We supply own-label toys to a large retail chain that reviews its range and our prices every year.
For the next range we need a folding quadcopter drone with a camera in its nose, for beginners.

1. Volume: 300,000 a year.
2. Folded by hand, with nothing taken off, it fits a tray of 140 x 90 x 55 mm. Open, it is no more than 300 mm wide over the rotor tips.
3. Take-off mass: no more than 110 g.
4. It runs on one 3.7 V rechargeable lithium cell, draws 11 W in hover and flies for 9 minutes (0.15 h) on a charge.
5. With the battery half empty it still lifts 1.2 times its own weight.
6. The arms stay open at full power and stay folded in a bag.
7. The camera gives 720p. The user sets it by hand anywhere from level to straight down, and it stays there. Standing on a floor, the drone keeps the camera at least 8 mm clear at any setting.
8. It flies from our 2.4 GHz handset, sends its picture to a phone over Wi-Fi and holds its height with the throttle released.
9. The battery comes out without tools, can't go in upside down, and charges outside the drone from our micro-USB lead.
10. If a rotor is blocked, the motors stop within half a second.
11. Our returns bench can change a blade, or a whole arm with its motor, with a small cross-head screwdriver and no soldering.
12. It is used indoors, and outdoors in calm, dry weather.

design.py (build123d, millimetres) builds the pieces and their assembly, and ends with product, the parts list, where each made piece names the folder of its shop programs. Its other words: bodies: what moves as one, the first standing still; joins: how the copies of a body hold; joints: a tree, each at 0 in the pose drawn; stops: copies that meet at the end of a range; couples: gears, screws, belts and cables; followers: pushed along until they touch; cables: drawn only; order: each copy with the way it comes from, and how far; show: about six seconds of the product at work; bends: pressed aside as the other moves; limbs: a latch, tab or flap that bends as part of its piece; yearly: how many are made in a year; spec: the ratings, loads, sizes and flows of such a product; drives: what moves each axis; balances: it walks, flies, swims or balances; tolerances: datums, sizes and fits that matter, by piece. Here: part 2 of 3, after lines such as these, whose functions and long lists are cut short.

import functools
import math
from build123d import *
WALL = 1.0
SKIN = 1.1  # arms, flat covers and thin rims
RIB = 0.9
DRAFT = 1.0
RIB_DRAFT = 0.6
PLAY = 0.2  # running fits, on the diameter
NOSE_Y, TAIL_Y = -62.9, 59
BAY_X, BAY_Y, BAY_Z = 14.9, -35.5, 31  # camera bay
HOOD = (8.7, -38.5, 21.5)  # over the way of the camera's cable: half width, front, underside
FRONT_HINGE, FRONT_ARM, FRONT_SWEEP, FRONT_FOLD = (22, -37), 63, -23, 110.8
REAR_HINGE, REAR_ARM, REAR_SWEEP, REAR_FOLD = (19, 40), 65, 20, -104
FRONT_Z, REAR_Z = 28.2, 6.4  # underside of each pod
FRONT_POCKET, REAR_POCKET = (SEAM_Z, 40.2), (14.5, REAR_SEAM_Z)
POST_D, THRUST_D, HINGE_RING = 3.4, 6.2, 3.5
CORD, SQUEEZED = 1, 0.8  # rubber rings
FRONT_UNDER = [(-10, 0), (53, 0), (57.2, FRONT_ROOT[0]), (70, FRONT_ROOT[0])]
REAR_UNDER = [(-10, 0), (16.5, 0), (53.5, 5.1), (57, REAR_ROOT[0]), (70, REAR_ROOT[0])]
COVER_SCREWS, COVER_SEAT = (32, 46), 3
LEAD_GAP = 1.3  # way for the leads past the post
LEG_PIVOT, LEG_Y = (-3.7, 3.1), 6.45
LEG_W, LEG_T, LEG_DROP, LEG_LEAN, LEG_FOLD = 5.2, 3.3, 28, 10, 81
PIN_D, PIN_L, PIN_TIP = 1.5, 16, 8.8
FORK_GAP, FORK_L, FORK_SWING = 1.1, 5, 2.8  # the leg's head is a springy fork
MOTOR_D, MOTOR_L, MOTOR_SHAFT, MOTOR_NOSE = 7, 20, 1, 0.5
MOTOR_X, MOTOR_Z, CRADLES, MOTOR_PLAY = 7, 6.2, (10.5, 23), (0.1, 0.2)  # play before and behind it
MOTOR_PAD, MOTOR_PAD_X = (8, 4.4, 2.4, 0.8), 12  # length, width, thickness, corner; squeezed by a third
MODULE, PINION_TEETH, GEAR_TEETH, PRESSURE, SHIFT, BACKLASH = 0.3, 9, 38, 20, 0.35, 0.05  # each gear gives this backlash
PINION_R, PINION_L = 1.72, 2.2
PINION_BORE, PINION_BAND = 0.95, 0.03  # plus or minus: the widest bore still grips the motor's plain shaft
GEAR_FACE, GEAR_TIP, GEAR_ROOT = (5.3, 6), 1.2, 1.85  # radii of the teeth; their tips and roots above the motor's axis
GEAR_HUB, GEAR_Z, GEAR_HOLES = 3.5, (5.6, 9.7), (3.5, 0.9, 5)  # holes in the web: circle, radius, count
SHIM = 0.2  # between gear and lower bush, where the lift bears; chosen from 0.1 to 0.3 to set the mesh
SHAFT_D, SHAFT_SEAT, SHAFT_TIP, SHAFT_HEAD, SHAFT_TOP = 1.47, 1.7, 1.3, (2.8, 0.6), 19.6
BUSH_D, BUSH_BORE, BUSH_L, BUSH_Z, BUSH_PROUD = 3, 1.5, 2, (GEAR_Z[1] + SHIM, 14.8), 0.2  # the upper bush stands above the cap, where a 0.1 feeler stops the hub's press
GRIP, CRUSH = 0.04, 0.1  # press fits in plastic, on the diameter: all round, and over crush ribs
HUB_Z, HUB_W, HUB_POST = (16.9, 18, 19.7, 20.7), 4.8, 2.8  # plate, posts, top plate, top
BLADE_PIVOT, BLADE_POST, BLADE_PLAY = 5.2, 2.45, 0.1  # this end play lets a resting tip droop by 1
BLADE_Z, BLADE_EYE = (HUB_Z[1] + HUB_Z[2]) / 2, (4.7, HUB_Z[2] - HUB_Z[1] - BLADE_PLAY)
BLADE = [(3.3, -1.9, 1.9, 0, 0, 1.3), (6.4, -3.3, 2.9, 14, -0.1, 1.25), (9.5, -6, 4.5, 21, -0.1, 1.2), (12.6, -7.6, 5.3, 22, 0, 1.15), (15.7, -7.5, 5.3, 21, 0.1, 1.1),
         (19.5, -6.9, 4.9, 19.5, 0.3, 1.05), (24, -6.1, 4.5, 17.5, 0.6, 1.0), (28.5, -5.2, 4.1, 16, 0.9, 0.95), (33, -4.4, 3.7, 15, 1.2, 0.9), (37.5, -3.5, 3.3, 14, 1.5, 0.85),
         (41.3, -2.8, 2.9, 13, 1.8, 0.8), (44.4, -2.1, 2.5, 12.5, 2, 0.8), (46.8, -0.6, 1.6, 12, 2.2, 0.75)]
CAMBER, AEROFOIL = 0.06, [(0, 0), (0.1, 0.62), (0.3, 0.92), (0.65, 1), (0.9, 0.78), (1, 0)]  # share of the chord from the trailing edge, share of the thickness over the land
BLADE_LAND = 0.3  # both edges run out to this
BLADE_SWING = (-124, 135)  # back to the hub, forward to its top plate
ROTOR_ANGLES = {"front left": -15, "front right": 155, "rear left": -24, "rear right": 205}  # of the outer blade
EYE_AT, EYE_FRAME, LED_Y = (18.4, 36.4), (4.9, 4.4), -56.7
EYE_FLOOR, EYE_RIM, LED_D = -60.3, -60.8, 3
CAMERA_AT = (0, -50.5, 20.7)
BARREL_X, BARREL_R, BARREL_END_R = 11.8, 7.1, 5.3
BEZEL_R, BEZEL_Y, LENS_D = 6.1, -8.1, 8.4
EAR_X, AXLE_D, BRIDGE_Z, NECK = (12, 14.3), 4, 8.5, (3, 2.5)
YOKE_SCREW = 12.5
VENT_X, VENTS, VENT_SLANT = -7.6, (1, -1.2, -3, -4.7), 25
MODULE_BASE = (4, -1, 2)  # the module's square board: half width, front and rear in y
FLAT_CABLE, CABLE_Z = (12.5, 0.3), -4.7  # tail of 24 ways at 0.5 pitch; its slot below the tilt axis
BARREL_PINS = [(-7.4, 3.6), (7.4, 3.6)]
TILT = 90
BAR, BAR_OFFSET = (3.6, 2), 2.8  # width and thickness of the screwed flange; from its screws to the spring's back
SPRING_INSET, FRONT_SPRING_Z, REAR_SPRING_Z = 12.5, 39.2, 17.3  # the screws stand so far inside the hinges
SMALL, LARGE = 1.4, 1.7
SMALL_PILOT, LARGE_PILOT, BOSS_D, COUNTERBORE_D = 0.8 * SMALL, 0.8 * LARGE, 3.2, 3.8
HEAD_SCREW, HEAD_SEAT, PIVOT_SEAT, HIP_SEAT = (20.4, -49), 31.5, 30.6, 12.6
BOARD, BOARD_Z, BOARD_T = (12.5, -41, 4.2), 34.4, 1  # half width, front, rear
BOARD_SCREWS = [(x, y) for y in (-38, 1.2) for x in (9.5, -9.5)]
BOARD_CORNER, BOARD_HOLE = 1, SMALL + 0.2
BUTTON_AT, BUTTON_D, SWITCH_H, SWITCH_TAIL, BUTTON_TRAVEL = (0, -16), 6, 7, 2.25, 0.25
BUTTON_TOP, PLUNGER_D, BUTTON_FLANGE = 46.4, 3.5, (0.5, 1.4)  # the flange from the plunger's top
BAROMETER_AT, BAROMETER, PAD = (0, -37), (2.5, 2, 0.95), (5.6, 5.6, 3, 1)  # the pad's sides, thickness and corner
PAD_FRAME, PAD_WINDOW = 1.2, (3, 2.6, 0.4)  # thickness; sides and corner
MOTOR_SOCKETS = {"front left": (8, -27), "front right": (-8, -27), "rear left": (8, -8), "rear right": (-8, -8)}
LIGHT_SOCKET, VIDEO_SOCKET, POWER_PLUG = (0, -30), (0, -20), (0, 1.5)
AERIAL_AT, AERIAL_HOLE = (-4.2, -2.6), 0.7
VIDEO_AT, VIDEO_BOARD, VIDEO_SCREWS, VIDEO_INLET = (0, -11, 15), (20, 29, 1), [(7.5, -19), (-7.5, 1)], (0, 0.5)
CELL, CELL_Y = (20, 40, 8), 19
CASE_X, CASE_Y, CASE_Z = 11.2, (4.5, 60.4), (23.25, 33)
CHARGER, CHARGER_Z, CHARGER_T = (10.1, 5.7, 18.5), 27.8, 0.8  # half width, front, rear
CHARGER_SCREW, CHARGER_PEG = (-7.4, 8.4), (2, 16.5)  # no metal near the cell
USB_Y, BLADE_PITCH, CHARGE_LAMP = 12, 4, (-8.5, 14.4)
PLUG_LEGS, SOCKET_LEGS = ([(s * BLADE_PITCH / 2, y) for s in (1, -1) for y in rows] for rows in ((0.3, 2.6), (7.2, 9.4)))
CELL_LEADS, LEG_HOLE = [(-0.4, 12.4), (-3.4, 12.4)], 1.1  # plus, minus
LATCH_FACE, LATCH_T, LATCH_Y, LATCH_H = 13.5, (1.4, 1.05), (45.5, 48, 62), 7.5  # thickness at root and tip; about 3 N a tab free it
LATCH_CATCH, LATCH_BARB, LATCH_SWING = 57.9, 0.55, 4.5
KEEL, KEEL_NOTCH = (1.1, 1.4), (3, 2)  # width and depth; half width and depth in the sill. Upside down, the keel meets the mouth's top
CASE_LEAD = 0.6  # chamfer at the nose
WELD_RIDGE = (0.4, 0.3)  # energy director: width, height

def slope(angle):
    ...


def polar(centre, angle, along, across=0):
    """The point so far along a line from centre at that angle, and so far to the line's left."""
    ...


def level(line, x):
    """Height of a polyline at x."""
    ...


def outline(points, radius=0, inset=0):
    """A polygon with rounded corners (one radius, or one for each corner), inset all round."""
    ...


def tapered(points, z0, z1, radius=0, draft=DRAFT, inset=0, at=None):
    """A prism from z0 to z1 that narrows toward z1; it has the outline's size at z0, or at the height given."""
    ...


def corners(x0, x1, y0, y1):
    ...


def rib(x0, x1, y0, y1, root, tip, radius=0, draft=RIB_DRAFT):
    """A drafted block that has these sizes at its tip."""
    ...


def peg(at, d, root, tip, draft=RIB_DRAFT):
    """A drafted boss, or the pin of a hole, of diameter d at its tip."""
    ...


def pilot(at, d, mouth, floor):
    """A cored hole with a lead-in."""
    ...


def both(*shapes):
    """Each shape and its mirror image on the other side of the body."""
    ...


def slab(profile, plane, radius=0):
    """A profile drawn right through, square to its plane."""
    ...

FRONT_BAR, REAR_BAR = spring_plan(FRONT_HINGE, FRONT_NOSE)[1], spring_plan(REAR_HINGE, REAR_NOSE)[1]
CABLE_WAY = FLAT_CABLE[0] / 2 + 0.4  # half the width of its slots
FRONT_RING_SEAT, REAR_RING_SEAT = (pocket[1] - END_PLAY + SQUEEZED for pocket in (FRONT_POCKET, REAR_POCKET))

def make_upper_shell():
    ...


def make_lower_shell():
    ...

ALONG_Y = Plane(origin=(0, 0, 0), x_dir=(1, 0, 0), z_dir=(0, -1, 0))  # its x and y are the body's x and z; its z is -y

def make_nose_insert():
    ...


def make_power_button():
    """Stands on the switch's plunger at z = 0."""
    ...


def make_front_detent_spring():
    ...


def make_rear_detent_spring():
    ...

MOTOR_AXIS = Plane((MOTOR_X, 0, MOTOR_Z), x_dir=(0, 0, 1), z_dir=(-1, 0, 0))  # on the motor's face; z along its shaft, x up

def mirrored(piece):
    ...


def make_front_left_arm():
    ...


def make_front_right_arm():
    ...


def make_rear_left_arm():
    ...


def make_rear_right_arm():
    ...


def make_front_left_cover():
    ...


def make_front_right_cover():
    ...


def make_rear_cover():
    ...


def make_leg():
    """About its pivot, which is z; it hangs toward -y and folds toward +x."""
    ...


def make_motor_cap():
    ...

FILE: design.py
# Rotor drive

BASE_R = MODULE * PINION_TEETH / 2 * math.cos(math.radians(PRESSURE))


def tooth_angle(r):
    """Half the angle that a pinion tooth without backlash spans at radius r."""
    involute = lambda a: math.tan(a) - a
    return (math.pi / 2 + 2 * SHIFT * slope(PRESSURE)) / PINION_TEETH + involute(math.radians(PRESSURE)) - involute(math.acos(min(BASE_R / r, 1)))


def make_pinion():
    root = GEAR_TIP - 0.12
    radii = [BASE_R + (PINION_R - BASE_R) * k / 3 for k in range(4)]
    at = lambda r, side: polar((0, 0), side * math.degrees(tooth_angle(r) - BACKLASH / MODULE / PINION_TEETH), r)
    with BuildSketch() as tooth:
        with BuildLine():
            for side in (1, -1):
                Spline([at(r, side) for r in radii])
            Line(at(PINION_R, 1), at(PINION_R, -1))
            Polyline(at(BASE_R, 1), at(root - 0.1, 1), at(root - 0.1, -1), at(BASE_R, -1))
        make_face()
    with BuildPart() as pinion:
        with BuildSketch():
            Circle(root)
            with PolarLocations(0, PINION_TEETH):
                add(tooth.sketch)
            Circle(PINION_BORE / 2, mode=Mode.SUBTRACT)
        extrude(amount=PINION_L)
    return pinion.part


def crown_tooth(radius):
    """Section of a crown tooth at that radius: the rack that the pinion rolls on there."""
    rolling = max(radius * PINION_TEETH / GEAR_TEETH, BASE_R + 0.01)
    flank = math.tan(math.acos(BASE_R / rolling))
    half = lambda h: math.pi * radius / GEAR_TEETH - rolling * tooth_angle(rolling) + (h - rolling) * flank - BACKLASH / 2
    return Wire.make_polygon([(radius, side * half(h), MOTOR_Z + h) for side, h in ((1, GEAR_TIP), (1, GEAR_ROOT), (-1, GEAR_ROOT), (-1, GEAR_TIP))])


def make_crown_gear():
    web = MOTOR_Z + GEAR_ROOT
    with BuildPart() as gear:
        add([peg((0, 0), 2 * GEAR_FACE[1] + 0.06, web, web + RIB, 0), *[peg((0, 0), GEAR_HUB - 0.1, web, z) for z in GEAR_Z]])
        with PolarLocations(0, GEAR_TEETH, 180 / GEAR_TEETH):
            add(Solid.make_loft([crown_tooth(r) for r in GEAR_FACE], ruled=True))
        with Locations((0, 0, GEAR_Z[1])):
            Hole((SHAFT_SEAT - GRIP) / 2)
            with PolarLocations(GEAR_HOLES[0], GEAR_HOLES[2]):
                Hole(GEAR_HOLES[1])
    return gear.part


JOURNAL_Z = (GEAR_Z[1] - 0.1, HUB_Z[0] - 0.1)


def shaft_profile(journal=SHAFT_D):
    head_r, head_z = SHAFT_HEAD[0] / 2, GEAR_Z[0] - SHAFT_HEAD[1]
    return [(0, head_z), (head_r - 0.2, head_z), (head_r, head_z + 0.2), (head_r, GEAR_Z[0]), (SHAFT_SEAT / 2, GEAR_Z[0]), (SHAFT_SEAT / 2, GEAR_Z[1] - 0.4),
            *[(journal / 2, z) for z in JOURNAL_Z], (SHAFT_TIP / 2, HUB_Z[0]), (SHAFT_TIP / 2, SHAFT_TOP - 0.3), (SHAFT_TIP / 2 - 0.15, SHAFT_TOP), (0, SHAFT_TOP)]


def turned(profile):
    with BuildPart() as part:
        with BuildSketch(Plane.XZ):
            Polygon(*profile, align=None)
        revolve(axis=Axis.Z)
    return part.part


def make_rotor_shaft():
    """Knurled under the gear and under the hub; hardened, and ground where it runs in the bushes."""
    return turned(shaft_profile())


# Rotors

BLADE_POSTS = [(BLADE_PIVOT, 0), (-BLADE_PIVOT, 0)]


def make_hub():
    with BuildPart() as hub:
        with BuildSketch(Plane.XY.offset(HUB_Z[0])):
            SlotCenterToCenter(2 * BLADE_PIVOT, HUB_W)
        extrude(amount=HUB_Z[1] - HUB_Z[0])
        chamfer(hub.edges().group_by(Axis.Z)[0], 0.4)
        add([peg((0, 0), HUB_POST, HUB_Z[1], SHAFT_TOP, 0), *[peg(at, BLADE_POST, HUB_Z[1], HUB_Z[2], 0) for at in BLADE_POSTS]])
        add([peg((0, 0), SHAFT_TIP - GRIP, HUB_Z[0], HUB_Z[2], 0), *[peg(at, 1, HUB_Z[0], HUB_Z[2], 0) for at in BLADE_POSTS]], mode=Mode.SUBTRACT)
    return hub.part


def make_hub_plate():
    with BuildPart() as plate:
        with BuildSketch(Plane.XY.offset(HUB_Z[2])):
            SlotCenterToCenter(2 * BLADE_PIVOT, HUB_W)
        extrude(amount=HUB_Z[3] - HUB_Z[2])
        fillet(plate.edges().group_by(Axis.Z)[-1], 0.3)
        with Locations([(*at, HUB_Z[3]) for at in BLADE_POSTS]):
            CounterSinkHole(0.65, 1.1, counter_sink_angle=90)
    return plate.part


def chord_point(row, share, lift=0):
    """A point on the blade's cambered middle line, from the trailing edge (0) to the leading edge (1)."""
    x, trailing, leading, pitch, rise, thick = row
    y = trailing + (leading - trailing) * share
    return Vector(x, y, rise + y * slope(pitch) + lift + (CAMBER * (leading - trailing) * 4 * share * (1 - share) if pitch else 0))


def blade_section(row):
    shares = [share for share, _ in AEROFOIL]
    top, bottom = (Edge.make_spline([chord_point(row, share, side * (BLADE_LAND + t * (row[5] - BLADE_LAND)) / 2) for share, t in AEROFOIL], parameters=shares) for side in (1, -1))
    return Wire([top, Edge.make_line(top @ 1, bottom @ 1), bottom, Edge.make_line(bottom @ 0, top @ 0)])


@functools.cache
def make_anticlockwise_blade():
    with BuildPart() as blade:
        with BuildSketch():
            Circle(BLADE_EYE[0] / 2)
            Polygon((0, -2), (BLADE[0][0], -2), (BLADE[0][0], 2), (0, 2), align=None)
            Circle((BLADE_POST + PLAY) / 2, mode=Mode.SUBTRACT)
        extrude(amount=BLADE_EYE[1] / 2, both=True)
        add(Solid.make_loft([blade_section(row) for row in BLADE]))
    return blade.part


def make_clockwise_blade():
    return mirrored(make_anticlockwise_blade())


# Camera, about its tilt axis


@functools.cache
def barrel(wall=0):
    x = BARREL_X - (wall + 0.6) * bool(wall)
    with BuildPart() as part:
        with BuildSketch():
            with BuildLine():
                ThreePointArc((-x, BARREL_END_R - wall + 0.45 * wall), (0, BARREL_R - wall), (x, BARREL_END_R - wall + 0.45 * wall))
                Polyline((x, BARREL_END_R - wall + 0.45 * wall), (x + 0.1, 0), (-x - 0.1, 0), (-x, BARREL_END_R - wall + 0.45 * wall))
            make_face()
        revolve(axis=Axis.X)
    return part.part.rotate(Axis.X, 90)


def axle_seats():
    # Bore and friction ring's recess at each end of the barrel
    floor = EAR_X[0] - SQUEEZED
    return both(Plane.YZ * peg((0, 0), AXLE_D + PLAY, 9.5, 13, 0), Plane.YZ * turned([(0, floor + 0.03), (3.3, floor - 0.02), (3.3, 13), (0, 13)]))


def barrel_half(side):
    return Pos(0, side * 20, 0) * Solid.make_box(40, 40, 40, Plane((-20, -20, -20)))


def pin_bosses(side):
    return [ALONG_Y * peg(at, 3, -side * 7, 0, DRAFT) & barrel(WALL / 2) for at in BARREL_PINS]


def lens_seat():
    return ALONG_Y * peg((0, 0), LENS_D + 1.2, 0, 6.4)


def camera_vents():
    return [*[ALONG_Y * (Location((VENT_X, z), -VENT_SLANT) * rib(-1, 1, -0.5, 0.5, 8, 0.5, 0.45)) for z in VENTS], ALONG_Y * peg((-VENT_X, 0), 1, 8, 3)]


def make_camera_front():
    with BuildPart() as bezel:
        add(ALONG_Y * peg((0, 0), 2 * BEZEL_R - 0.2, 2, -BEZEL_Y - 0.9, DRAFT))
        chamfer(bezel.edges().sort_by(Axis.Y)[0], 0.3)
        add(ALONG_Y * peg((0, 0), LENS_D + 1.4, -BEZEL_Y - 0.9, -BEZEL_Y, 30))
    with BuildPart() as front:
        add([barrel(), bezel.part])
        add(barrel(WALL), mode=Mode.SUBTRACT)
        add(barrel_half(-1), mode=Mode.INTERSECT)
        add(pin_bosses(-1))
        add(ALONG_Y * rib(-NECK[0] / 2, NECK[0] / 2, BARREL_R - 0.7, BRIDGE_Z - 0.25, 0.02, 2.5))  # stop at level
        add([lens_seat(), ALONG_Y * peg((0, 0), LENS_D + 0.05, 6, 9, 0), *axle_seats()], mode=Mode.SUBTRACT)
        add([ALONG_Y * peg(at, 1.3, 0, 1.8, 0) for at in BARREL_PINS], mode=Mode.SUBTRACT)
        add(camera_vents(), mode=Mode.SUBTRACT)
    return front.part


def cable_slot():
    return ALONG_Y * rib(-CABLE_WAY, CABLE_WAY, -BARREL_R - 1, CABLE_Z + 0.55, -8, -2.6, 0.4)


def module_ribs():
    """Two ribs square the module's board, and with it the horizon; their shoulders keep it on its seat."""
    half, front, rear = MODULE_BASE
    side = ALONG_Y * rib(half + 0.03, half + 1.3, 0.7 - half, half - 0.7, -7, -front)
    lead_in = slab([(half - 0.5, front + 1.5), (half - 0.5, front - 0.5), (half + 0.5, front - 0.5)], Plane.XY)
    shoulder = ALONG_Y * rib(half - 1.4, half + 0.4, -WALL / 2, WALL / 2, -7, -rear - 0.02)
    return both((side - lead_in + shoulder) & barrel(WALL / 2))


def make_camera_back():
    with BuildPart() as back:
        add(barrel())
        add(ALONG_Y * rib(-NECK[0] / 2, NECK[0] / 2, -NECK[1] - 1.4, -NECK[1] - 0.05, -3, -BRIDGE_Z + 0.3))  # stop at straight down
        add(barrel(WALL), mode=Mode.SUBTRACT)
        add(barrel_half(1), mode=Mode.INTERSECT)
        add([*pin_bosses(1), *module_ribs(), *[ALONG_Y * peg(at, 1.2, 0, 1.4, 0) for at in BARREL_PINS]])
        add([*axle_seats(), cable_slot()], mode=Mode.SUBTRACT)
    return back.part


def yoke_pilots():
    return both(peg((YOKE_SCREW, 0), SMALL_PILOT - 0.03, 25, BAY_Z - CAMERA_AT[2] - 3.7, 0.5))


def make_camera_yoke():
    top, (inner, outer) = BAY_Z - CAMERA_AT[2], EAR_X
    ear = turned([(0, inner - 2.2), (AXLE_D / 2 - 0.3, inner - 2.17), (AXLE_D / 2, inner - 1.9), (AXLE_D / 2, inner), (BARREL_END_R, inner + 0.07),
                  (BARREL_END_R, outer - 0.8), (BARREL_END_R - 0.6, outer - 0.2), (0, outer)])
    with BuildPart() as yoke:
        for reach in (3.5, -3.5):
            add(ALONG_Y * tapered(corners(-outer, outer, BRIDGE_Z, top), 0, reach, draft=RIB_DRAFT))
            add(both(ALONG_Y * tapered(corners(inner + 0.15, outer - 0.7, 3, BRIDGE_Z + 0.5), 0, 0.8 * reach)))
        add(both(Plane.YZ * ear, peg((YOKE_SCREW, 0), 3.3, top - 0.5, 6, 0)))
        add(ALONG_Y * tapered(corners(-NECK[0] / 2, NECK[0] / 2, BARREL_R + 0.2, BRIDGE_Z + 0.5), 0, -NECK[1]))
        add(yoke_pilots(), mode=Mode.SUBTRACT)
    return yoke.part


# Battery


def make_battery_case():
    (front, rear), (floor, rim) = CASE_Y, CASE_Z
    root, free, end = LATCH_Y
    face = LATCH_FACE
    latch = [(CASE_X - 0.5, root - 2), (face, root), (face, LATCH_CATCH - 2.6), (face + LATCH_BARB, LATCH_CATCH - 0.5), (face + LATCH_BARB, LATCH_CATCH), (face, LATCH_CATCH),
             (face, end - 1.6), (face + 0.5, end - 1), (face + 0.5, end), (face - LATCH_T[1], end), (face - LATCH_T[0], free), (CASE_X - 0.5, free)]
    with BuildPart() as case:
        add(tapered(corners(-CASE_X, CASE_X, front, rear), floor, rim, 1.2, 0.5, at=rim))
        add(both(tapered(latch, floor, floor + LATCH_H, draft=0.5, at=floor + LATCH_H)))
        add(rib(-8, 8, TAIL_Y + 0.2, rear, floor, floor - 2, 0.4))  # grip, and stop against the tail
        add(rib(-KEEL[0] / 2, KEEL[0] / 2, front, TAIL_Y + 0.5, floor, floor - KEEL[1]))
        add(slab([(front - 1, floor + CASE_LEAD + 1), (front + KEEL[1] + CASE_LEAD + 1, floor - KEEL[1] - 1), (front - 1, floor - KEEL[1] - 1)], Plane.YZ), mode=Mode.SUBTRACT)  # lead-in
        add(tapered(corners(-CASE_X, CASE_X, front, rear), rim + 1, floor + RIB, 1.2, 0.5, RIB, at=rim), mode=Mode.SUBTRACT)
        add([peg(CHARGER_SCREW, BOSS_D, floor + 0.5, CHARGER_Z), peg(CHARGER_PEG, 2.3, floor + 0.5, CHARGER_Z), peg(CHARGER_PEG, BOARD_HOLE - 0.1, CHARGER_Z, CHARGER_Z + CHARGER_T - 0.1, 0)])
        add(rib(7, CASE_X - 0.5, USB_Y - RIB / 2, USB_Y + RIB / 2, floor + 0.5, CHARGER_Z))
        add(pilot(CHARGER_SCREW, SMALL_PILOT, CHARGER_Z, floor + 0.8), mode=Mode.SUBTRACT)
        add(case_openings(), mode=Mode.SUBTRACT)
    return case.part


def case_openings():
    """For the blade socket and the charging socket."""
    front, rim = CASE_Y[0], CASE_Z[1]
    return [rib(-4.2, 4.2, front - 1, front + 1.5, rim + 1, CHARGER_Z + CHARGER_T - 0.1), rib(CASE_X - 1.5, CASE_X + 1, USB_Y - 4.3, USB_Y + 4.3, rim + 1, CHARGER_Z + 0.4)]


def weld_ridge():
    """Runs along the middle of the case's rim, and ends at its openings."""
    (width, height), rim, plan = WELD_RIDGE, CASE_Z[1], corners(-CASE_X, CASE_X, *CASE_Y)
    flank = math.degrees(math.atan((width / 2 - 0.03) / height))
    outside = tapered(plan, rim, rim - height, 1.2, flank, (RIB - width) / 2)
    return outside - tapered(plan, rim - height, rim, 1.2, flank, (RIB + width) / 2, at=rim) - case_openings()


def make_battery_lid():
    """Welded on by ultrasound. It is drawn as moulded, with the ridge that melts into the case's rim."""
    (front, rear), rim = CASE_Y, CASE_Z[1]
    inner = CASE_X - RIB - 0.05
    with BuildPart() as lid:
        add(tapered(corners(-CASE_X, CASE_X, front, rear), rim, rim + SKIN, 1.2))
        chamfer(lid.edges().group_by(Axis.Z)[-1], 0.2)
        add(slab([(front - 1, rim + SKIN - CASE_LEAD - 0.5), (front + 2 * CASE_LEAD + 1, rim + SKIN + 0.5), (front - 1, rim + SKIN + 0.5)], Plane.YZ), mode=Mode.SUBTRACT)  # lead-in
        add(weld_ridge())
        add(both(rib(inner - RIB, inner, CELL_Y, rear - RIB - 0.4, rim, rim - 0.7, draft=0)))
        add(rib(-inner + 0.4, -5, front + RIB + 0.05, front + 2 * RIB + 0.05, rim, rim - 0.7, draft=0))
        add(rib(CHARGER_PEG[0] - 1.5, CHARGER_PEG[0] + 1.5, CHARGER_PEG[1] - SKIN / 2, CHARGER_PEG[1] + SKIN / 2, rim, CHARGER_Z + CHARGER_T + 0.3))  # keeps the board on its peg, and is clear of it under the horn
        with Locations((*CHARGE_LAMP, rim + SKIN)):
            Hole(0.7)
    return lid.part


# Boards


def bare_board(size, thickness, holes):
    """holes: places by diameter."""
    with BuildPart() as board:
        with BuildSketch():
            add(outline(corners(-size[0], size[0], size[1], size[2]), BOARD_CORNER))
            for d, places in holes.items():
                with Locations(places):
                    Circle(d / 2, mode=Mode.SUBTRACT)
        extrude(amount=thickness)
    return board.part


def make_flight_board():
    return bare_board(BOARD, BOARD_T, {BOARD_HOLE: BOARD_SCREWS, LEG_HOLE: PLUG_LEGS, AERIAL_HOLE: [AERIAL_AT]})


def make_charge_board():
    return bare_board(CHARGER, CHARGER_T, {BOARD_HOLE: [CHARGER_SCREW, CHARGER_PEG], LEG_HOLE: SOCKET_LEGS + CELL_LEADS})


# Foam


def foam(length, width, thickness, corner, window=None):
    with BuildPart() as pad:
        with BuildSketch():
            RectangleRounded(length, width, corner)
            if window:
                RectangleRounded(*window, mode=Mode.SUBTRACT)
        extrude(amount=thickness)
    return pad.part


def make_barometer_frame():
    """Double-sided tape round the sensor, so that no adhesive lies on its port."""
    return foam(*PAD[:2], PAD_FRAME, PAD[3], PAD_WINDOW)


def make_barometer_pad():
    """Open cells let the pressure through and keep the rotors' wash out."""
    return foam(*PAD)


def make_motor_pad():
    """Firm and self-adhesive; presses the motor into its cradle with about 5 N."""
    return foam(*MOTOR_PAD)


# Bought parts


def make_motor_can():
    """Coreless motor 7 x 20: its face lies on z = 0 and its shaft points to +z."""
    with BuildPart() as can:
        add(peg((0, 0), MOTOR_D, 0, -MOTOR_L, 0))
        fillet(can.edges().sort_by(Axis.Z)[-1], 0.4)
        add(peg((0, 0), 2.5, 0, MOTOR_NOSE, 0))
        add([peg((0, 0), MOTOR_D - 1, -MOTOR_L, 0.4 - MOTOR_L, 0), peg((0, 0), MOTOR_SHAFT + 0.06, MOTOR_NOSE, 2 - MOTOR_L, 0)], mode=Mode.SUBTRACT)
    return can.part


def make_motor_shaft():
    with BuildPart() as shaft:
        add(peg((0, 0), MOTOR_SHAFT, 3 - MOTOR_L, 5, 0))
        chamfer(shaft.edges().sort_by(Axis.Z)[-1], 0.1)
    return shaft.part


def make_bush():
    r = BUSH_D / 2
    return turned([(BUSH_BORE / 2, 0), (r - 0.15, 0), (r, 0.15), (r, BUSH_L - 0.15), (r - 0.15, BUSH_L), (BUSH_BORE / 2, BUSH_L)])


def make_mesh_shim():
    return turned(corners(BUSH_BORE / 2, BUSH_D / 2, 0, SHIM))


def cross_recess(d, top):
    return [rib(-a * d, a * d, -b * d, b * d, top + 0.1, top - 0.45 * d, draft=8) for a, b in ((0.4, 0.07), (0.07, 0.4))]


def tapping_screw(d, length):
    with BuildPart() as screw:
        add(turned([(0, -length), (0.1 * d, -length), (d / 2, 0.8 * d - length), (d / 2, 0), (0.95 * d, 0), (0.95 * d, 0.48 * d), (0.66 * d, 0.83 * d), (0, 0.83 * d)]))
        add(cross_recess(d, 0.83 * d), mode=Mode.SUBTRACT)
    return screw.part


def make_blade_screw():
    """Countersunk, 1.2 x 3.5; its top lies on z = 0."""
    with BuildPart() as screw:
        add(turned([(0, -3.5), (0.4, -3.5), (0.6, -3.2), (0.6, -0.5), (1.08, -0.02), (0, -0.02)]))
        add(cross_recess(1.1, 0), mode=Mode.SUBTRACT)
    return screw.part


def make_leg_pin():
    """Grooved over the half that goes in last; the grooves are not drawn"""
    r = PIN_D / 2
    return turned([(0, 0), (r - 0.15, 0), (r, 0.15), (r, PIN_L - 0.15), (r - 0.15, PIN_L), (0, PIN_L)])


def o_ring(bore):
    with BuildPart() as ring:
        Torus((bore + CORD) / 2, CORD / 2)
    return ring.part


def make_led():
    with BuildPart() as led:
        add(peg((0, 0), LED_D, 0, 5.16, 0))
        fillet(led.edges().sort_by(Axis.Z)[-1], LED_D / 2 - 0.05)
        add([peg((0, 0), 3.8, 0, 1, 0), *[rib(x - 0.25, x + 0.25, -0.25, 0.25, 0, -4, draft=0) for x in (-1.25, 1.25)]])
    return led.part


def make_camera_module():
    with BuildPart() as module:
        add(ALONG_Y * turned([(0, 1), (3.6, 1), (3.6, 4.4), (4.7, 4.4), (4.7, 6.4), (LENS_D / 2, 6.4), (LENS_D / 2, 7.9), (3.6, 7.9), (3.4, 7.4), (2.8, 7.4), (2.6, 7.7), (1.9, 7.2), (1.5, 7.2), (1.5, 6.6), (0, 6.6)]))
        half, front, rear = MODULE_BASE
        add(ALONG_Y * rib(-half, half, -half, half, -front, -rear, 0.5, 0))
    return module.part


def make_camera_lens():
    with BuildPart() as lens:
        add(ALONG_Y * peg((0, 0), 3, 6.6, 7.6, 0))
        fillet(lens.edges().sort_by(Axis.Y)[0], 0.8)
    return lens.part


def make_video_board():
    supply_socket = socket(*SIGNAL_CONNECTOR)
    with BuildPart() as board:
        with BuildSketch():
            RectangleRounded(*VIDEO_BOARD[:2], BOARD_CORNER)
            with Locations([(x, y - VIDEO_AT[1]) for x, y in VIDEO_SCREWS]):
                Circle(BOARD_HOLE / 2, mode=Mode.SUBTRACT)
        extrude(amount=VIDEO_BOARD[2])
        add([rib(-7, 7, -6, 7, 1, 3, 0.5, 0), rib(-8.2, 8.2, -14.3, -10.5, 1, 2.6, draft=0)])  # shield, and the flat cable's socket of 24 ways at 0.5 pitch
        add(Pos(VIDEO_INLET[0], VIDEO_INLET[1] - VIDEO_AT[1], VIDEO_BOARD[2]) * supply_socket)
    return board.part


def make_cell():
    with BuildPart() as cell:
        add(rib(-CELL[0] / 2, CELL[0] / 2, 0, CELL[1], 0, CELL[2], draft=0))
        fillet(cell.edges().filter_by(Axis.Y), 2.4)
        add(rib(-11, 11, -1, 3.5, CELL[2], CELL[2] - 1.5, draft=0), mode=Mode.SUBTRACT)  # the taped protection board
    return cell.part


def make_barometer():
    with BuildPart() as sensor:
        Box(*BAROMETER, align=(Align.CENTER, Align.CENTER, Align.MIN))
        with Locations((0.7, 0.4, BAROMETER[2])):
            Hole(0.15, 0.3)
    return sensor.part


def make_switch_body():
    with BuildPart() as body:
        add([rib(-3, 3, -3, 3, 0, 3.5, draft=0), *[rib(-4.5, 4.5, y - 0.35, y + 0.35, 0, 0.3, draft=0) for y in (-SWITCH_TAIL, SWITCH_TAIL)]])
        add(peg((0, 0), PLUNGER_D + PLAY, 3.5, 2.45, 0), mode=Mode.SUBTRACT)
    return body.part


def make_switch_plunger():
    with BuildPart() as plunger:
        add(peg((0, 0), PLUNGER_D, 2.7, SWITCH_H, 0))
        chamfer(plunger.edges().sort_by(Axis.Z)[-1], 0.15)
    return plunger.part


# Wire-to-board connectors: ways, pitch, depth, height. A socket stands on z = 0 with its tails toward -y
MOTOR_CONNECTOR, SIGNAL_CONNECTOR = (2, 2, 4.5, 6), (4, 1.25, 3.6, 4.6)
PLUG_OUT = 1.6


def plug_body(ways, pitch, depth, height, tight=0):
    half = (ways - 1) * pitch / 2 + 1.3 + tight
    return rib(-half, half, 0.6 - depth / 2 - tight, depth / 2 - 0.6 + tight, 1.2, height + PLUG_OUT, draft=0).fuse(rib(-0.6, 0.6, 0, depth / 2, 2.4, height + PLUG_OUT, draft=0))  # with its key


def socket(ways, pitch, depth, height):
    half = (ways - 1) * pitch / 2
    with BuildPart() as part:
        add(rib(-half - 1.9, half + 1.9, -depth / 2, depth / 2, 0, height, draft=0))
        add([rib(k * pitch - half - 0.2, k * pitch - half + 0.2, -depth / 2 - 1, 0, 0, 0.25, draft=0) for k in range(ways)])
        add(plug_body(ways, pitch, depth, height), mode=Mode.SUBTRACT)
    return part.part


def plug(ways, pitch, depth, height):
    with BuildPart() as part:
        add(plug_body(ways, pitch, depth, height, GRIP / 2))
        with Locations((0, 0, height + PLUG_OUT)):
            with GridLocations(pitch, 1, ways, 1):
                Hole(0.45, 1)
    return part.part


BLADE_Z_RANGE = (29.7, 32.2)  # the battery's contact blades


def contact_blades(grow=0):
    return both(rib(BLADE_PITCH / 2 - 0.25 - grow, BLADE_PITCH / 2 + 0.25 + grow, POWER_PLUG[1], CHARGER[1] + 3.2 + grow, BLADE_Z_RANGE[0] - grow, BLADE_Z_RANGE[1] + grow, draft=0))


def make_power_plug():
    with BuildPart() as part:
        add([rib(-4, 4, POWER_PLUG[1] - 2.5, POWER_PLUG[1] + 2.5, BOARD_Z, CHARGER_Z + CHARGER_T + 0.2, 0.4, 0), *contact_blades()])
        add([peg(at, LEG_HOLE - 0.2, BOARD_Z, BOARD_Z + BOARD_T + 0.8, 0) for at in PLUG_LEGS])
    return part.part

def make_power_socket():
    with BuildPart() as part:
        add(rib(-4, 4, CASE_Y[0] + 0.1, CHARGER[1] + 4.6, CHARGER_Z + CHARGER_T, CASE_Z[1] - 0.1, 0.4, 0))
        add(contact_blades(0.02), mode=Mode.SUBTRACT)
        add([peg(at, LEG_HOLE - 0.2, CHARGER_Z + CHARGER_T, CHARGER_Z - 0.8, 0) for at in SOCKET_LEGS])
    return part.part


# Places

CORNERS = ("front left", "front right", "rear left", "rear right")
SIDE = {c: 1 if "left" in c else -1 for c in CORNERS}
CLOCKWISE = ("front left", "rear right")
FLIP = Rot(0, 180, 0)


def hinge_point(corner):
    x, y = FRONT_HINGE if "front" in corner else REAR_HINGE
    return SIDE[corner] * x, y


def arm_place(corner):
    length, sweep, z = (FRONT_ARM, FRONT_SWEEP, FRONT_Z) if "front" in corner else (REAR_ARM, REAR_SWEEP, REAR_Z)
    outward = 90 + SIDE[corner] * (sweep - 90)
    return Location((*polar(hinge_point(corner), outward, length), z), (0, 0, outward + 180))


ARMS = {c: arm_place(c) for c in CORNERS}
ROTORS = {c: Location(ARMS[c].position, (0, 0, ROTOR_ANGLES[c])) for c in CORNERS}
MOTORS = {c: ARMS[c] * MOTOR_AXIS.location for c in CORNERS}
BLADES = {c: [ROTORS[c] * Rot(0, 0, turn) * Pos(BLADE_PIVOT, 0, BLADE_Z) for turn in (0, 180)] for c in CORNERS}
LEGS = {c: ARMS[c] * Pos(LEG_PIVOT[0], SIDE[c] * LEG_Y, LEG_PIVOT[1]) * Rot(90, 0, 0) for c in CORNERS[:2]}
CAMERA = Pos(CAMERA_AT)
UNDER_BOARD = lambda at: Pos(*at, BOARD_Z) * FLIP
ON_BOARD = lambda at: Pos(*at, BOARD_Z + BOARD_T)
SIDES = (1, -1)

if __name__ == "__main__":
    short_screw, long_screw, head_screw, hip_screw, blade_screw = tapping_screw(SMALL, 4), tapping_screw(SMALL, 5), tapping_screw(LARGE, 6), tapping_screw(LARGE, 12), make_blade_screw()
    pivot_screw = tapping_screw(LARGE, 10)
    can, motor_shaft, pinion, gear, shaft, bush = make_motor_can(), make_motor_shaft(), make_pinion(), make_crown_gear(), make_rotor_shaft(), make_bush()
    cap, hub, hub_plate, leg, led, pin = make_motor_cap(), make_hub(), make_hub_plate(), make_leg(), make_led(), make_leg_pin()
    clockwise_blade, hinge_ring, camera_ring = make_clockwise_blade(), o_ring(HINGE_RING), o_ring(AXLE_D)
    shim, motor_pad = make_mesh_shim(), make_motor_pad()
    motor_socket, motor_plug, signal_socket, signal_plug = socket(*MOTOR_CONNECTOR), plug(*MOTOR_CONNECTOR), socket(*SIGNAL_CONNECTOR), plug(*SIGNAL_CONNECTOR)
    assembly = Compound(children=[
        Location() * make_upper_shell(),  # Upper shell-1
        Location() * make_lower_shell(),  # Lower shell-1
        Location() * make_nose_insert(),  # Nose insert-1
        *[Location((s * EYE_AT[0], LED_Y, EYE_AT[1]), (90, 0, 90)) * led for s in SIDES],  # Eye LED
        *[Pos(s * HEAD_SCREW[0], HEAD_SCREW[1], HEAD_SEAT) * FLIP * head_screw for s in SIDES],  # Head screw
        *[Pos(*hinge_point(c), PIVOT_SEAT) * FLIP * pivot_screw for c in CORNERS[:2]],  # Pivot screw
        *[Pos(*hinge_point(c), HIP_SEAT) * FLIP * hip_screw for c in CORNERS[2:]],  # Hip screw
        *[Pos(*hinge_point(c), (FRONT_RING_SEAT if "front" in c else REAR_RING_SEAT) - SQUEEZED / 2) * hinge_ring for c in CORNERS],  # Hinge ring
        Location((0, FRONT_BAR[1], FRONT_SPRING_Z), (180, 0, 0)) * make_front_detent_spring(),  # Front detent spring-1
        Location((0, REAR_BAR[1], REAR_SPRING_Z)) * make_rear_detent_spring(),  # Rear detent spring-1
        *[Pos(s * FRONT_BAR[0], FRONT_BAR[1], FRONT_SPRING_Z - BAR[1]) * FLIP * long_screw for s in SIDES],  # Spring screw
        *[Pos(s * REAR_BAR[0], REAR_BAR[1], REAR_SPRING_Z + BAR[1]) * long_screw for s in SIDES],  # Spring screw
        ARMS["front left"] * make_front_left_arm(),  # Front left arm-1
        ARMS["front right"] * make_front_right_arm(),  # Front right arm-1
        ARMS["rear left"] * make_rear_left_arm(),  # Rear left arm-1
        ARMS["rear right"] * make_rear_right_arm(),  # Rear right arm-1
        ARMS["front left"] * make_front_left_cover(),  # Front left cover-1
        ARMS["front right"] * make_front_right_cover(),  # Front right cover-1
        *[ARMS[c] * make_rear_cover() for c in CORNERS[2:]],  # Rear cover
        *[ARMS[c] * Pos(x, 0, level(FRONT_UNDER if "front" in c else REAR_UNDER, x) + COVER_SEAT) * FLIP * long_screw for c in CORNERS for x in COVER_SCREWS],  # Cover screw
        *[LEGS[c] * leg for c in LEGS],  # Leg
        *[LEGS[c] * Pos(0, 0, SIDE[c] * (LEG_Y - PIN_TIP + PIN_L / 2) - PIN_L / 2) * pin for c in LEGS],  # Leg pin
        *[ARMS[c] * Pos(MOTOR_PAD_X, 0, SKIN) * motor_pad for c in CORNERS],  # Motor pad
        *[MOTORS[c] * can for c in CORNERS],  # Motor can
        *[MOTORS[c] * motor_shaft for c in CORNERS],  # Motor shaft
        *[MOTORS[c] * Pos(0, 0, MOTOR_NOSE + 0.1) * pinion for c in CORNERS],  # Pinion
        *[ARMS[c] * gear for c in CORNERS],  # Crown gear
        *[ARMS[c] * shaft for c in CORNERS],  # Rotor shaft
        *[ARMS[c] * Pos(0, 0, GEAR_Z[1]) * shim for c in CORNERS],  # Mesh shim
        *[ARMS[c] * Pos(0, 0, z) * bush for c in CORNERS for z in BUSH_Z],  # Bush
        *[ARMS[c] * cap for c in CORNERS],  # Motor cap
        *[ROTORS[c] * hub for c in CORNERS],  # Hub
        *[ROTORS[c] * hub_plate for c in CORNERS],  # Hub plate
        *[ROTORS[c] * Pos(*at, HUB_Z[3]) * blade_screw for c in CORNERS for at in BLADE_POSTS],  # Blade screw
        *[place * clockwise_blade for c in CORNERS if c in CLOCKWISE for place in BLADES[c]],  # Clockwise blade
        *[place * make_anticlockwise_blade() for c in CORNERS if c not in CLOCKWISE for place in BLADES[c]],  # Anticlockwise blade
        CAMERA * make_camera_yoke(),  # Camera yoke-1
        *[Pos(s * YOKE_SCREW, CAMERA_AT[1], BAY_Z + WALL) * short_screw for s in SIDES],  # Yoke screw
        CAMERA * make_camera_front(),  # Camera front-1
        CAMERA * make_camera_back(),  # Camera back-1
        CAMERA * make_camera_module(),  # Camera module-1
        CAMERA * make_camera_lens(),  # Camera lens-1
        *[CAMERA * Location((s * (EAR_X[0] - SQUEEZED / 2), 0, 0), (0, 90, 0)) * camera_ring for s in SIDES],  # Camera friction ring
        Location(VIDEO_AT) * make_video_board(),  # Video board-1
        Location((0, 0, BOARD_Z)) * make_flight_board(),  # Flight board-1
        *[UNDER_BOARD(at) * short_screw for at in BOARD_SCREWS],  # Board screw
        *[Pos(*at, VIDEO_AT[2] + VIDEO_BOARD[2]) * short_screw for at in VIDEO_SCREWS],  # Board screw
        Pos(*CHARGER_SCREW, CHARGER_Z + CHARGER_T) * short_screw,  # Board screw-7
        ON_BOARD(BAROMETER_AT) * make_barometer(),  # Barometer-1
        ON_BOARD(BAROMETER_AT) * make_barometer_frame(),  # Barometer frame-1
        ON_BOARD(BAROMETER_AT) * Pos(0, 0, PAD_FRAME) * make_barometer_pad(),  # Barometer pad-1
        ON_BOARD(BUTTON_AT) * make_switch_body(),  # Switch body-1
        ON_BOARD(BUTTON_AT) * make_switch_plunger(),  # Switch plunger-1
        ON_BOARD(BUTTON_AT) * Pos(0, 0, SWITCH_H) * make_power_button(),  # Power button-1
        *[UNDER_BOARD(MOTOR_SOCKETS[c]) * motor_socket for c in CORNERS],  # Motor socket
        *[UNDER_BOARD(MOTOR_SOCKETS[c]) * motor_plug for c in CORNERS],  # Motor plug
        *[UNDER_BOARD(at) * signal_socket for at in (LIGHT_SOCKET, VIDEO_SOCKET)],  # Signal socket
        *[UNDER_BOARD(at) * signal_plug for at in (LIGHT_SOCKET, VIDEO_SOCKET)],  # Signal plug
        Pos(*VIDEO_INLET, VIDEO_AT[2] + VIDEO_BOARD[2]) * signal_plug,  # Signal plug-3
        Location() * make_power_plug(),  # Power plug-1
        Location() * make_battery_case(),  # Battery case-1
        Location() * make_battery_lid(),  # Battery lid-1
        Location((0, CELL_Y, CASE_Z[0] + RIB + 0.05)) * make_cell(),  # Cell-1
        Location((0, 0, CHARGER_Z)) * make_charge_board(),  # Charge board-1
        Location() * make_power_socket(),  # Power socket-1
    ])


# The product

GREY, DARK, BRONZE = "#7d7672 plastic", "#4a4441 plastic", "#8a6a4e plastic"
UP, DOWN = [0, 0, 1], [0, 0, -1]
RATIO = GEAR_TEETH / PINION_TEETH


def made(name, material="ABS", finish=GREY, **more):
    return {name: {"folder": name.lower().replace(" ", "_"), "material": material, "finish": finish, **more}}


def bought(name, what, material=None, finish=None, grams=None, **more):
    return {name: {"bought": what, **{key: v for key, v in dict(material=material, finish=finish, grams=grams).items() if v}, **more}}


def point(place, *at):
    return [round(v, 3) for v in (place * Pos(*at)).position]


def way(place, *along):
    return [round(v, 5) for v in (place * Pos(*along)).position - place.position]


def copies(name, *numbers):
    return [f"{name}-{n}" for n in numbers]


def put(names, direction, travel):
    return {"put": [names] if isinstance(names, str) else names, "from": direction, "travel": travel}


def cable(d, finish, stations):
    """Stations are (body, point), or (body, point, direction) where it doesn't follow from the neighbours."""
    points = [Vector(*s[1]) for s in stations]
    heading = lambda k: sum(((b - a).normalized() for a, b in zip(points[max(k - 1, 0):k + 1], points[max(k, 1):k + 2])), Vector()).normalized()
    return {"d": d, "finish": finish, "through": [[s[0], list(s[1]), list(s[2] if len(s) > 2 else heading(k))] for k, s in enumerate(stations)]}


MOTOR = "coreless motor 7 x 20, shaft 1, 3.7 V, 48000 rpm"
CAMERA_UNIT = "720p camera module with 120 degree lens and flat cable, 24 ways at 0.5 pitch"
SWITCH = "tactile switch 6 x 6 x 7, surface mount, 1.6 N"
pieces = {
    **made("Upper shell"), **made("Lower shell"), **made("Nose insert", finish="#6b605a plastic"), **made("Power button", finish=DARK),
    **made("Front left arm"), **made("Front right arm"), **made("Rear left arm"), **made("Rear right arm"),
    **made("Front left cover"), **made("Front right cover"), **made("Rear cover"), **made("Leg"), **made("Motor cap", finish=BRONZE),
    **made("Front detent spring", "acetal (POM)", "white plastic", flexible=True), **made("Rear detent spring", "acetal (POM)", "white plastic", flexible=True),
    **made("Pinion", "PA6", "white plastic"), **made("Crown gear", "acetal (POM)", "white plastic"), **made("Rotor shaft", "stainless steel 420", "stainless steel"),
    **made("Hub", "PA6"), **made("Hub plate", "PA6"), **made("Clockwise blade", "PP", "#6f6660 plastic"), **made("Anticlockwise blade", "PP", "#6f6660 plastic"),
    **made("Camera yoke", finish=DARK), **made("Camera front", finish="#76634c plastic"), **made("Camera back", finish="#76634c plastic"),
    **made("Battery case"), **made("Battery lid"), **made("Flight board", "FR4", "green"), **made("Charge board", "FR4", "green"),
    **made("Barometer frame", "foam", "black foam"), **made("Barometer pad", "foam", "black foam"), **made("Motor pad", "foam", "black foam"),
    **bought("Motor can", MOTOR, "steel, nickel plated", "nickel", 3.5), **bought("Motor shaft", MOTOR, "stainless steel", "steel", 0.18),
    **bought("Bush", "sintered bronze bush 1.5 x 3 x 2, oil filled", "sintered bronze", "bronze", 0.07),
    **bought("Mesh shim", "shim washer 1.5 x 3 x 0.2, hardened", "stainless steel", "steel", 0.01),
    **bought("Head screw", "TAPPING 1.7x6"), **bought("Pivot screw", "TAPPING 1.7x10"), **bought("Hip screw", "TAPPING 1.7x12"), **bought("Cover screw", "TAPPING 1.4x5"),
    **bought("Spring screw", "TAPPING 1.4x5"), **bought("Yoke screw", "TAPPING 1.4x4"), **bought("Board screw", "TAPPING 1.4x4"),
    **bought("Blade screw", "countersunk tapping screw 1.2 x 3.5, cross recess", "steel", "blackened steel", 0.03,
             threads=[{"male": True, "d": 1.2, "pitch": -0.4, "from": [0, 0, -0.5], "to": [0, 0, -3.5]}]),
    **bought("Leg pin", "grooved pin 1.5 x 16, ISO 8745", "steel", "steel", 0.22),
    **bought("Hinge ring", "ORING 3.5x1"), **bought("Camera friction ring", "ORING 4x1"),
    **bought("Eye LED", "LED 3", finish="clear"),
    **bought("Camera module", CAMERA_UNIT, "plastic", "black plastic", 1), **bought("Camera lens", CAMERA_UNIT, "glass", "clear", 0.02),
    **bought("Video board", "Wi-Fi video transmitter module, 2.4 GHz, 3.7 V 0.9 W", "FR4", "blue", 3),
    **bought("Cell", "lithium polymer pouch cell 802038, 3.7 V, 500 mAh, 25 C, 8 x 20 x 40 with its 10 A protection board and thermistor", "cell in aluminium foil", "aluminium", 13),
    **bought("Barometer", "pressure sensor BMP280, 3.3 V, surface mount", "chip under a steel lid", "nickel", 0.012),
    **bought("Switch body", SWITCH, "pa6", "black plastic", 0.25), **bought("Switch plunger", SWITCH, "pom", "grey plastic", 0.05),
    **bought("Motor socket", "wire-to-board socket, 2 ways, 2 mm pitch, 3 A, surface mount", "pa6", "white plastic", 0.15),
    **bought("Motor plug", "crimp plug, 2 ways, 2 mm pitch, 3 A, keyed", "pa6", "white plastic", 0.08),
    **bought("Signal socket", "wire-to-board socket, 4 ways, 1.25 mm pitch, 1 A, surface mount", "pa6", "white plastic", 0.12),
    **bought("Signal plug", "crimp plug, 4 ways, 1.25 mm pitch, 1 A, keyed", "pa6", "white plastic", 0.06),
    **bought("Power plug", "blade battery connector, male, 2 ways, 4 mm pitch, 10 A", "pa6", "black plastic", 0.5),
    **bought("Power socket", "blade battery connector, female, 2 ways, 4 mm pitch, 10 A", "pa6", "black plastic", 0.5),
}
bodies = {
    "frame": ["Upper shell-1"],
    "camera": ["Camera front-1", "Camera back-1", "Camera module-1", "Camera lens-1"],
    "button": ["Power button-1", "Switch plunger-1"],
    "battery": ["Battery case-1", "Battery lid-1", "Cell-1", "Charge board-1", "Power socket-1", "Board screw-7"],
}
joins = [
    *[[name, "Nose insert-1", "glue"] for name in copies("Eye LED", 1, 2)],
    ["Signal plug-3", "Video board-1", "press"], ["Camera back-1", "Camera front-1", "glue"],
    *[[name, "Flight board-1", "solder"] for name in ("Switch body-1", "Barometer-1", "Power plug-1", *copies("Motor socket", 1, 2, 3, 4), *copies("Signal socket", 1, 2))],
    *[[f"{kind} plug-{n}", f"{kind} socket-{n}", "press"] for kind, count in (("Motor", 4), ("Signal", 2)) for n in range(1, count + 1)],  # plugged in, and pulled out by hand
    ["Barometer frame-1", "Flight board-1", "glue"], ["Barometer pad-1", "Barometer frame-1", "glue"], ["Power button-1", "Switch plunger-1", "press"],
    ["Cell-1", "Battery case-1", "glue"],  # by double-sided tape, which is not drawn
    ["Power socket-1", "Charge board-1", "solder"], ["Battery lid-1", "Battery case-1", "weld"],
]
LATCHES = {"left latch": 1, "right latch": -1}
joints = [
    {"name": "camera tilt", "type": "hinge", "on": "frame", "moves": "camera", "at": CAMERA_AT, "axis": [1, 0, 0], "range": [0, TILT], "holds_by": ["Camera friction ring-1", "Camera front-1"]},
    {"name": "power button", "type": "slide", "on": "frame", "moves": "button", "at": point(ON_BOARD(BUTTON_AT), 0, 0, SWITCH_H), "axis": DOWN, "range": [0, BUTTON_TRAVEL], "holds_by": ["Switch plunger-1", "Switch body-1"]},
    {"name": "battery", "type": "slide", "on": "frame", "moves": "battery", "at": [0, TAIL_Y, sum(CASE_Z) / 2], "axis": [0, 1, 0], "range": [0, 58], "comes_out": True,
     "after": {name: LATCH_SWING for name in LATCHES}, "holds_by": ["left latch", "Upper shell-1"]},
]
limbs = [{"name": name, "of": "Battery case-1", "box": [[min(s * 11.7, s * 15), LATCH_Y[1], CASE_Z[0] - 1], [max(s * 11.7, s * 15), LATCH_Y[2] + 1, CASE_Z[1]]],
          "at": [s * (LATCH_FACE - LATCH_T[0] / 2), LATCH_Y[1], CASE_Z[0]], "axis": [0, 0, s], "range": [0, LATCH_SWING]} for name, s in LATCHES.items()]
stops = [{"joint": "camera tilt", "at": 0, "between": ["Camera front-1", "Camera yoke-1"]}, {"joint": "camera tilt", "at": TILT, "between": ["Camera back-1", "Camera yoke-1"]}]
couples, drives, bends, followers, arm_groups, motor_leads = [], [], [], [], [], []
parked, legs_up, arms_in, spin = {}, {}, {}, {}

for n, c in enumerate(CORNERS, 1):
    front, s, place, pair = "front" in c, SIDE[c], ARMS[c], (2 * n - 1, 2 * n)
    hand = -1 if c in CLOCKWISE else 1
    arm_copy, cover_copy = f"{c.capitalize()} arm-1", f"{c.capitalize()} cover-1" if front else f"Rear cover-{n - 2}"
    blades = copies("Clockwise blade" if hand < 0 else "Anticlockwise blade", *((1, 2) if front else (3, 4)))
    spring, fold = ("Front detent spring-1", FRONT_FOLD) if front else ("Rear detent spring-1", REAR_FOLD)
    bodies[f"{c} arm"] = [arm_copy, cover_copy, f"Motor cap-{n}", f"Motor can-{n}", f"Motor pad-{n}", *copies("Bush", *pair), *copies("Cover screw", *pair)]
    bodies[f"{c} motor"] = [f"Motor shaft-{n}", f"Pinion-{n}"]
    bodies[f"{c} rotor"] = [f"Rotor shaft-{n}", f"Crown gear-{n}", f"Mesh shim-{n}", f"Hub-{n}", f"Hub plate-{n}", *copies("Blade screw", *pair)]
    joins += [*[[name, arm_copy, "press"] for name in copies("Bush", *pair)], [f"Motor cap-{n}", arm_copy, "glue"], [cover_copy, arm_copy, "snap"], [f"Motor pad-{n}", cover_copy, "glue"],
              [f"Pinion-{n}", f"Motor shaft-{n}", "press"], [f"Crown gear-{n}", f"Rotor shaft-{n}", "press"], [f"Hub-{n}", f"Rotor shaft-{n}", "press"]]

    # To fold, the hub is turned across the arm and both blades are laid toward the hinge
    inward = math.degrees(math.atan2(*way(place, 1, 0, 0)[1::-1]))
    splay = 0 if front else 8 * s
    stow = {f"{c} rotor": round(hand * ((inward + 90 - ROTOR_ANGLES[c] + 180) % 360 - 180)), f"{c} blade 1": -90 - splay, f"{c} blade 2": 90 - splay}
    parked.update(stow)
    arms_in[f"{c} fold"], spin[f"{c} rotor"] = abs(fold), 1800
    joints += [
        {"name": f"{c} fold", "type": "hinge", "on": "frame", "moves": f"{c} arm", "at": [*hinge_point(c), sum(FRONT_POCKET if front else REAR_POCKET) / 2], "axis": [0, 0, s if front else -s],
         "range": [0, abs(fold)], "after": {**stow, **({f"{c} leg": LEG_FOLD} if front else {})}, "holds_by": [spring, arm_copy]},  # the hinge ring adds as much again by friction
        {"name": f"{c} rotor", "type": "hinge", "on": f"{c} arm", "moves": f"{c} rotor", "at": point(place, 0, 0, BUSH_Z[1]), "axis": [0, 0, hand]},
        {"name": f"{c} motor", "type": "hinge", "on": f"{c} arm", "moves": f"{c} motor", "at": point(MOTORS[c], 0, 0, 0), "axis": way(MOTORS[c], 0, 0, hand)},
    ]
    for k, blade in enumerate(blades):
        bodies[f"{c} blade {k + 1}"] = [blade]
        joints.append({"name": f"{c} blade {k + 1}", "type": "hinge", "on": f"{c} rotor", "moves": f"{c} blade {k + 1}", "at": point(BLADES[c][k], 0, 0, 0), "axis": UP,
                       "range": sorted(hand * swing for swing in BLADE_SWING), "holds_by": "load"})  # loose on its post; the spin flings it straight
    stops += [{"joint": f"{c} fold", "at": 0, "between": [cover_copy if front else arm_copy, "Lower shell-1"]},
              {"joint": f"{c} fold", "at": abs(fold), "between": [cover_copy if front else arm_copy, "Lower shell-1"]}]
    bends.append([spring, arm_copy])
    couples.append({"follows": f"{c} motor", "drive": f"{c} rotor", "ratio": RATIO, "between": [f"Pinion-{n}", f"Crown gear-{n}"]})
    # The motor has 0.6 ohm and gives 0.724 mN m an ampere over 0.1 A; 1.3 A rated, held to 2 A by the controller; 90 % through the gears.
    # A rotor lifts 24 g at 6900 rpm, 1.9 mN m, 0.8 A and 2.8 V; with 3.7 V on the board, 39 g at 8800 rpm and 1.25 A; from a half-empty cell of 0.1 ohm, 32 g
    drives.append({"joint": f"{c} rotor", "by": [f"Motor can-{n}", f"Motor shaft-{n}"], "rated": 0.0033, "peak": 0.0052, "speed": 52800})

    cover_steps = [{"put": [cover_copy]}, put(f"Motor pad-{n}", UP, 8)]
    if front:
        bodies[f"{c} arm"].append(f"Leg pin-{n}")
        bodies[f"{c} leg"] = [f"Leg-{n}"]
        prongs = {f"{c} prong {k}": side for k, side in enumerate(SIDES, 1)}
        for name, side in prongs.items():
            limbs.append({"name": name, "of": f"Leg-{n}", "box": [[-4, -FORK_L, min(0.2 * side, 2 * side)], [4, 4, max(0.2 * side, 2 * side)]],
                          "at": point(LEGS[c], 0, -FORK_L, side * (LEG_T + FORK_GAP) / 4), "axis": way(LEGS[c], -side, 0, 0), "range": [0, FORK_SWING]})
            followers.append({"joint": name, "between": [name, cover_copy], "toward": -1})
        joins.append([f"Leg pin-{n}", cover_copy, "press"])
        joints.append({"name": f"{c} leg", "type": "hinge", "on": f"{c} arm", "moves": f"{c} leg", "at": point(LEGS[c], 0, 0, 0), "axis": way(LEGS[c], 0, 0, 1), "range": [0, LEG_FOLD],
                       "lifted": True, "holds_by": [f"{c} prong 1", cover_copy]})
        stops += [{"joint": f"{c} leg", "at": at, "between": [f"{c} prong 1", cover_copy]} for at in (0, LEG_FOLD)]
        legs_up[f"{c} leg"] = LEG_FOLD
        cover_steps += [put(f"Leg-{n}", DOWN, 10), put(f"Leg pin-{n}", way(place, 0, -s, 0), 20)]
    arm_groups += [
        {"group": f"{c} cover", "steps": cover_steps},
        {"group": f"{c} motor", "steps": [{"put": [f"Motor can-{n}", f"Motor shaft-{n}"]}, put(f"Pinion-{n}", way(MOTORS[c], 0, 0, 1), 8)]},
        {"group": f"{c} shaft", "steps": [{"put": [f"Rotor shaft-{n}"]}, put(f"Crown gear-{n}", UP, 18), put(f"Mesh shim-{n}", UP, 12)]},
        {"group": f"{c} arm", "steps": [
            {"put": [arm_copy]}, put(f"Bush-{pair[0]}", DOWN, 15), put(f"Bush-{pair[1]}", UP, 6), put(f"@{c} shaft", DOWN, 24), put(f"Motor cap-{n}", UP, 10),
            put(f"Hub-{n}", UP, 8),  # pressed on while the arm is open below and the shaft's head stands on an anvil
            put(f"@{c} motor", DOWN, 14), put(f"@{c} cover", DOWN, 14), put(copies("Cover screw", *pair), DOWN, 14),
            put(blades, UP, 6), put(f"Hub plate-{n}", UP, 4), put(copies("Blade screw", *pair), UP, 6)]},
    ]

    # Motor leads, ordered 110 long with their plug: along the channel, past the post on the side that the arm folds to, and up into their plug.
    # Every plug has plus (red or white) in its cavity toward +x
    length, underside = (FRONT_ARM, FRONT_UNDER) if front else (REAR_ARM, REAR_UNDER)
    inner, gap_z = -s if front else s, underside[-1][1] + SKIN + LEAD_GAP / 2
    plug_x, plug_y = MOTOR_SOCKETS[c]
    plug_z = BOARD_Z - MOTOR_CONNECTOR[3] - PLUG_OUT
    for k, colour in enumerate((("red", "blue") if hand < 0 else ("white", "black"))[::s]):
        e = 0.85 * k
        in_arm = [(MOTOR_X + MOTOR_L - 0.4, 1.4 - 2.8 * k, MOTOR_Z), (COVER_SCREWS[0], 2.5 - 5 * k, level(underside, COVER_SCREWS[0]) + 5.5),
                  (COVER_SCREWS[1], 2.3 - 4.6 * k, level(underside, COVER_SCREWS[1]) + 5.5), (length - 9, 0.9 - e, gap_z + 0.6), (length - 4, 1.4 - e, gap_z)]
        stations = [(f"{c} arm", point(place, x, inner * y, z), *([way(place, 1, 0, 0)] if i < 3 else [])) for i, (x, y, z) in enumerate(in_arm)]
        stations.append(("frame", point(place, length, inner * (3.05 - e), gap_z)))
        in_body = ([(16.5, -34 - e, 34.7), (13.2 - e, -32.6, 32), (12.8 - e, -30, 26.5), (11.2 - 1.4 * k, -27.6, 23.4 - k)] if front else
                   [(15, 37.4 + e, 16.2), (11.5 - e, 33, 16.5), (10.8 - e, 18, 19), (10.4 - e, 0, 21), (9.6 - 1.6 * k, -5.6, 22.5)])
        stations += [("frame", (s * x, y, z)) for x, y, z in in_body] + [("frame", (plug_x + s * (1 - 2 * k), plug_y, plug_z + 0.5), UP)]
        motor_leads.append(cable(0.8, colour + " plastic", stations))

SIGNAL_Z = BOARD_Z - SIGNAL_CONNECTOR[3] - PLUG_OUT + 0.5
eye_leads = [cable(0.5, colour + " plastic", [
    ("frame", (s * EYE_AT[0], LED_Y + 3.5, EYE_AT[1] + dz), (-s, 0.3, 0)), ("frame", (s * 13, -52.6, 35 + dz / 2)), ("frame", (s * (x + 2), -47, 33.7)), ("frame", (s * x, -41, 33.2)),
    ("frame", (s * x, -36, 33.1)), ("frame", (s * x, -33.7, 31)), ("frame", (s * x, -33.7, 27.2)), ("frame", (s * x, -31.85, 25.3)), ("frame", (s * x, LIGHT_SOCKET[1], SIGNAL_Z), UP)])
    for s in SIDES for colour, x, dz in (("red", 1.875, 1.25), ("black", 0.625, -1.25))]

# The video lead is 75 long, with a plug at each end: it is plugged in with the lower shell lying beside the upper one, and folds into an S as they close
VIDEO_LOOP = [(VIDEO_SOCKET[1], SIGNAL_Z, 0, -1), (-18, 26.4, 1, 0), (-8, 26.4, 1, 0), (-6.4, 24.8, 0, -1), (-8, 23.2, -1, 0), (-23, 23.2, -1, 0), (-24.6, 21.6, 0, -1), (-23, 20, 1, 0),
              (-5.5, 20, 1, 0), (-3.5, 22, 0, 1), (-3.5, 23, 0, 1), (-1.5, 25, 1, 0), (VIDEO_INLET[1], 23, 0, -1),
              (VIDEO_INLET[1], VIDEO_AT[2] + VIDEO_BOARD[2] + SIGNAL_CONNECTOR[3] + PLUG_OUT - 0.5, 0, -1)]  # y, z and heading
video_leads = [cable(0.5, colour + " plastic", [("frame", ((k - 1.5) * SIGNAL_CONNECTOR[1], y, z), (0, dy, dz)) for y, z, dy, dz in VIDEO_LOOP])
               for k, colour in enumerate(("red", "black", "yellow", "white"))]

# The flat cable's slack for the tilt hangs behind the barrel
AFT, HOOD_SLOT_Y = (0, 1, 0), BAY_Y - 0.7
flat_cable = cable(FLAT_CABLE[1], "black plastic", [
    ("camera", point(CAMERA, 0, MODULE_BASE[2], 0.3 - MODULE_BASE[0]), (0, 1, -0.6)), ("camera", point(CAMERA, 0, 4, CABLE_Z), AFT), ("camera", point(CAMERA, 0, 6.5, CABLE_Z), AFT),
    ("frame", (0, HOOD_SLOT_Y, HOOD[2] - 1.5), UP), ("frame", (0, HOOD_SLOT_Y, HOOD[2] + 1.2), UP), ("frame", (0, BAY_Y + 1, HOOD[2] + 2.6), AFT), ("frame", (0, -30.5, 20)),
    ("frame", (0, VIDEO_AT[1] - 14.3, VIDEO_AT[2] + 1.8), AFT)])

product = {
    "name": "Folding camera quadcopter",
    "yearly": 300000,
    "balances": True,
    "pieces": pieces,
    "bodies": bodies,
    "joins": joins,
    "tolerances": {"Pinion": {"features": [{"at": [0, 0, PINION_L / 2], "size": [-PINION_BAND, PINION_BAND]}]}},
    "joints": joints,
    "limbs": limbs,
    "stops": stops,
    "couples": couples,
    "bends": bends,
    "followers": followers,
    "drives": drives,
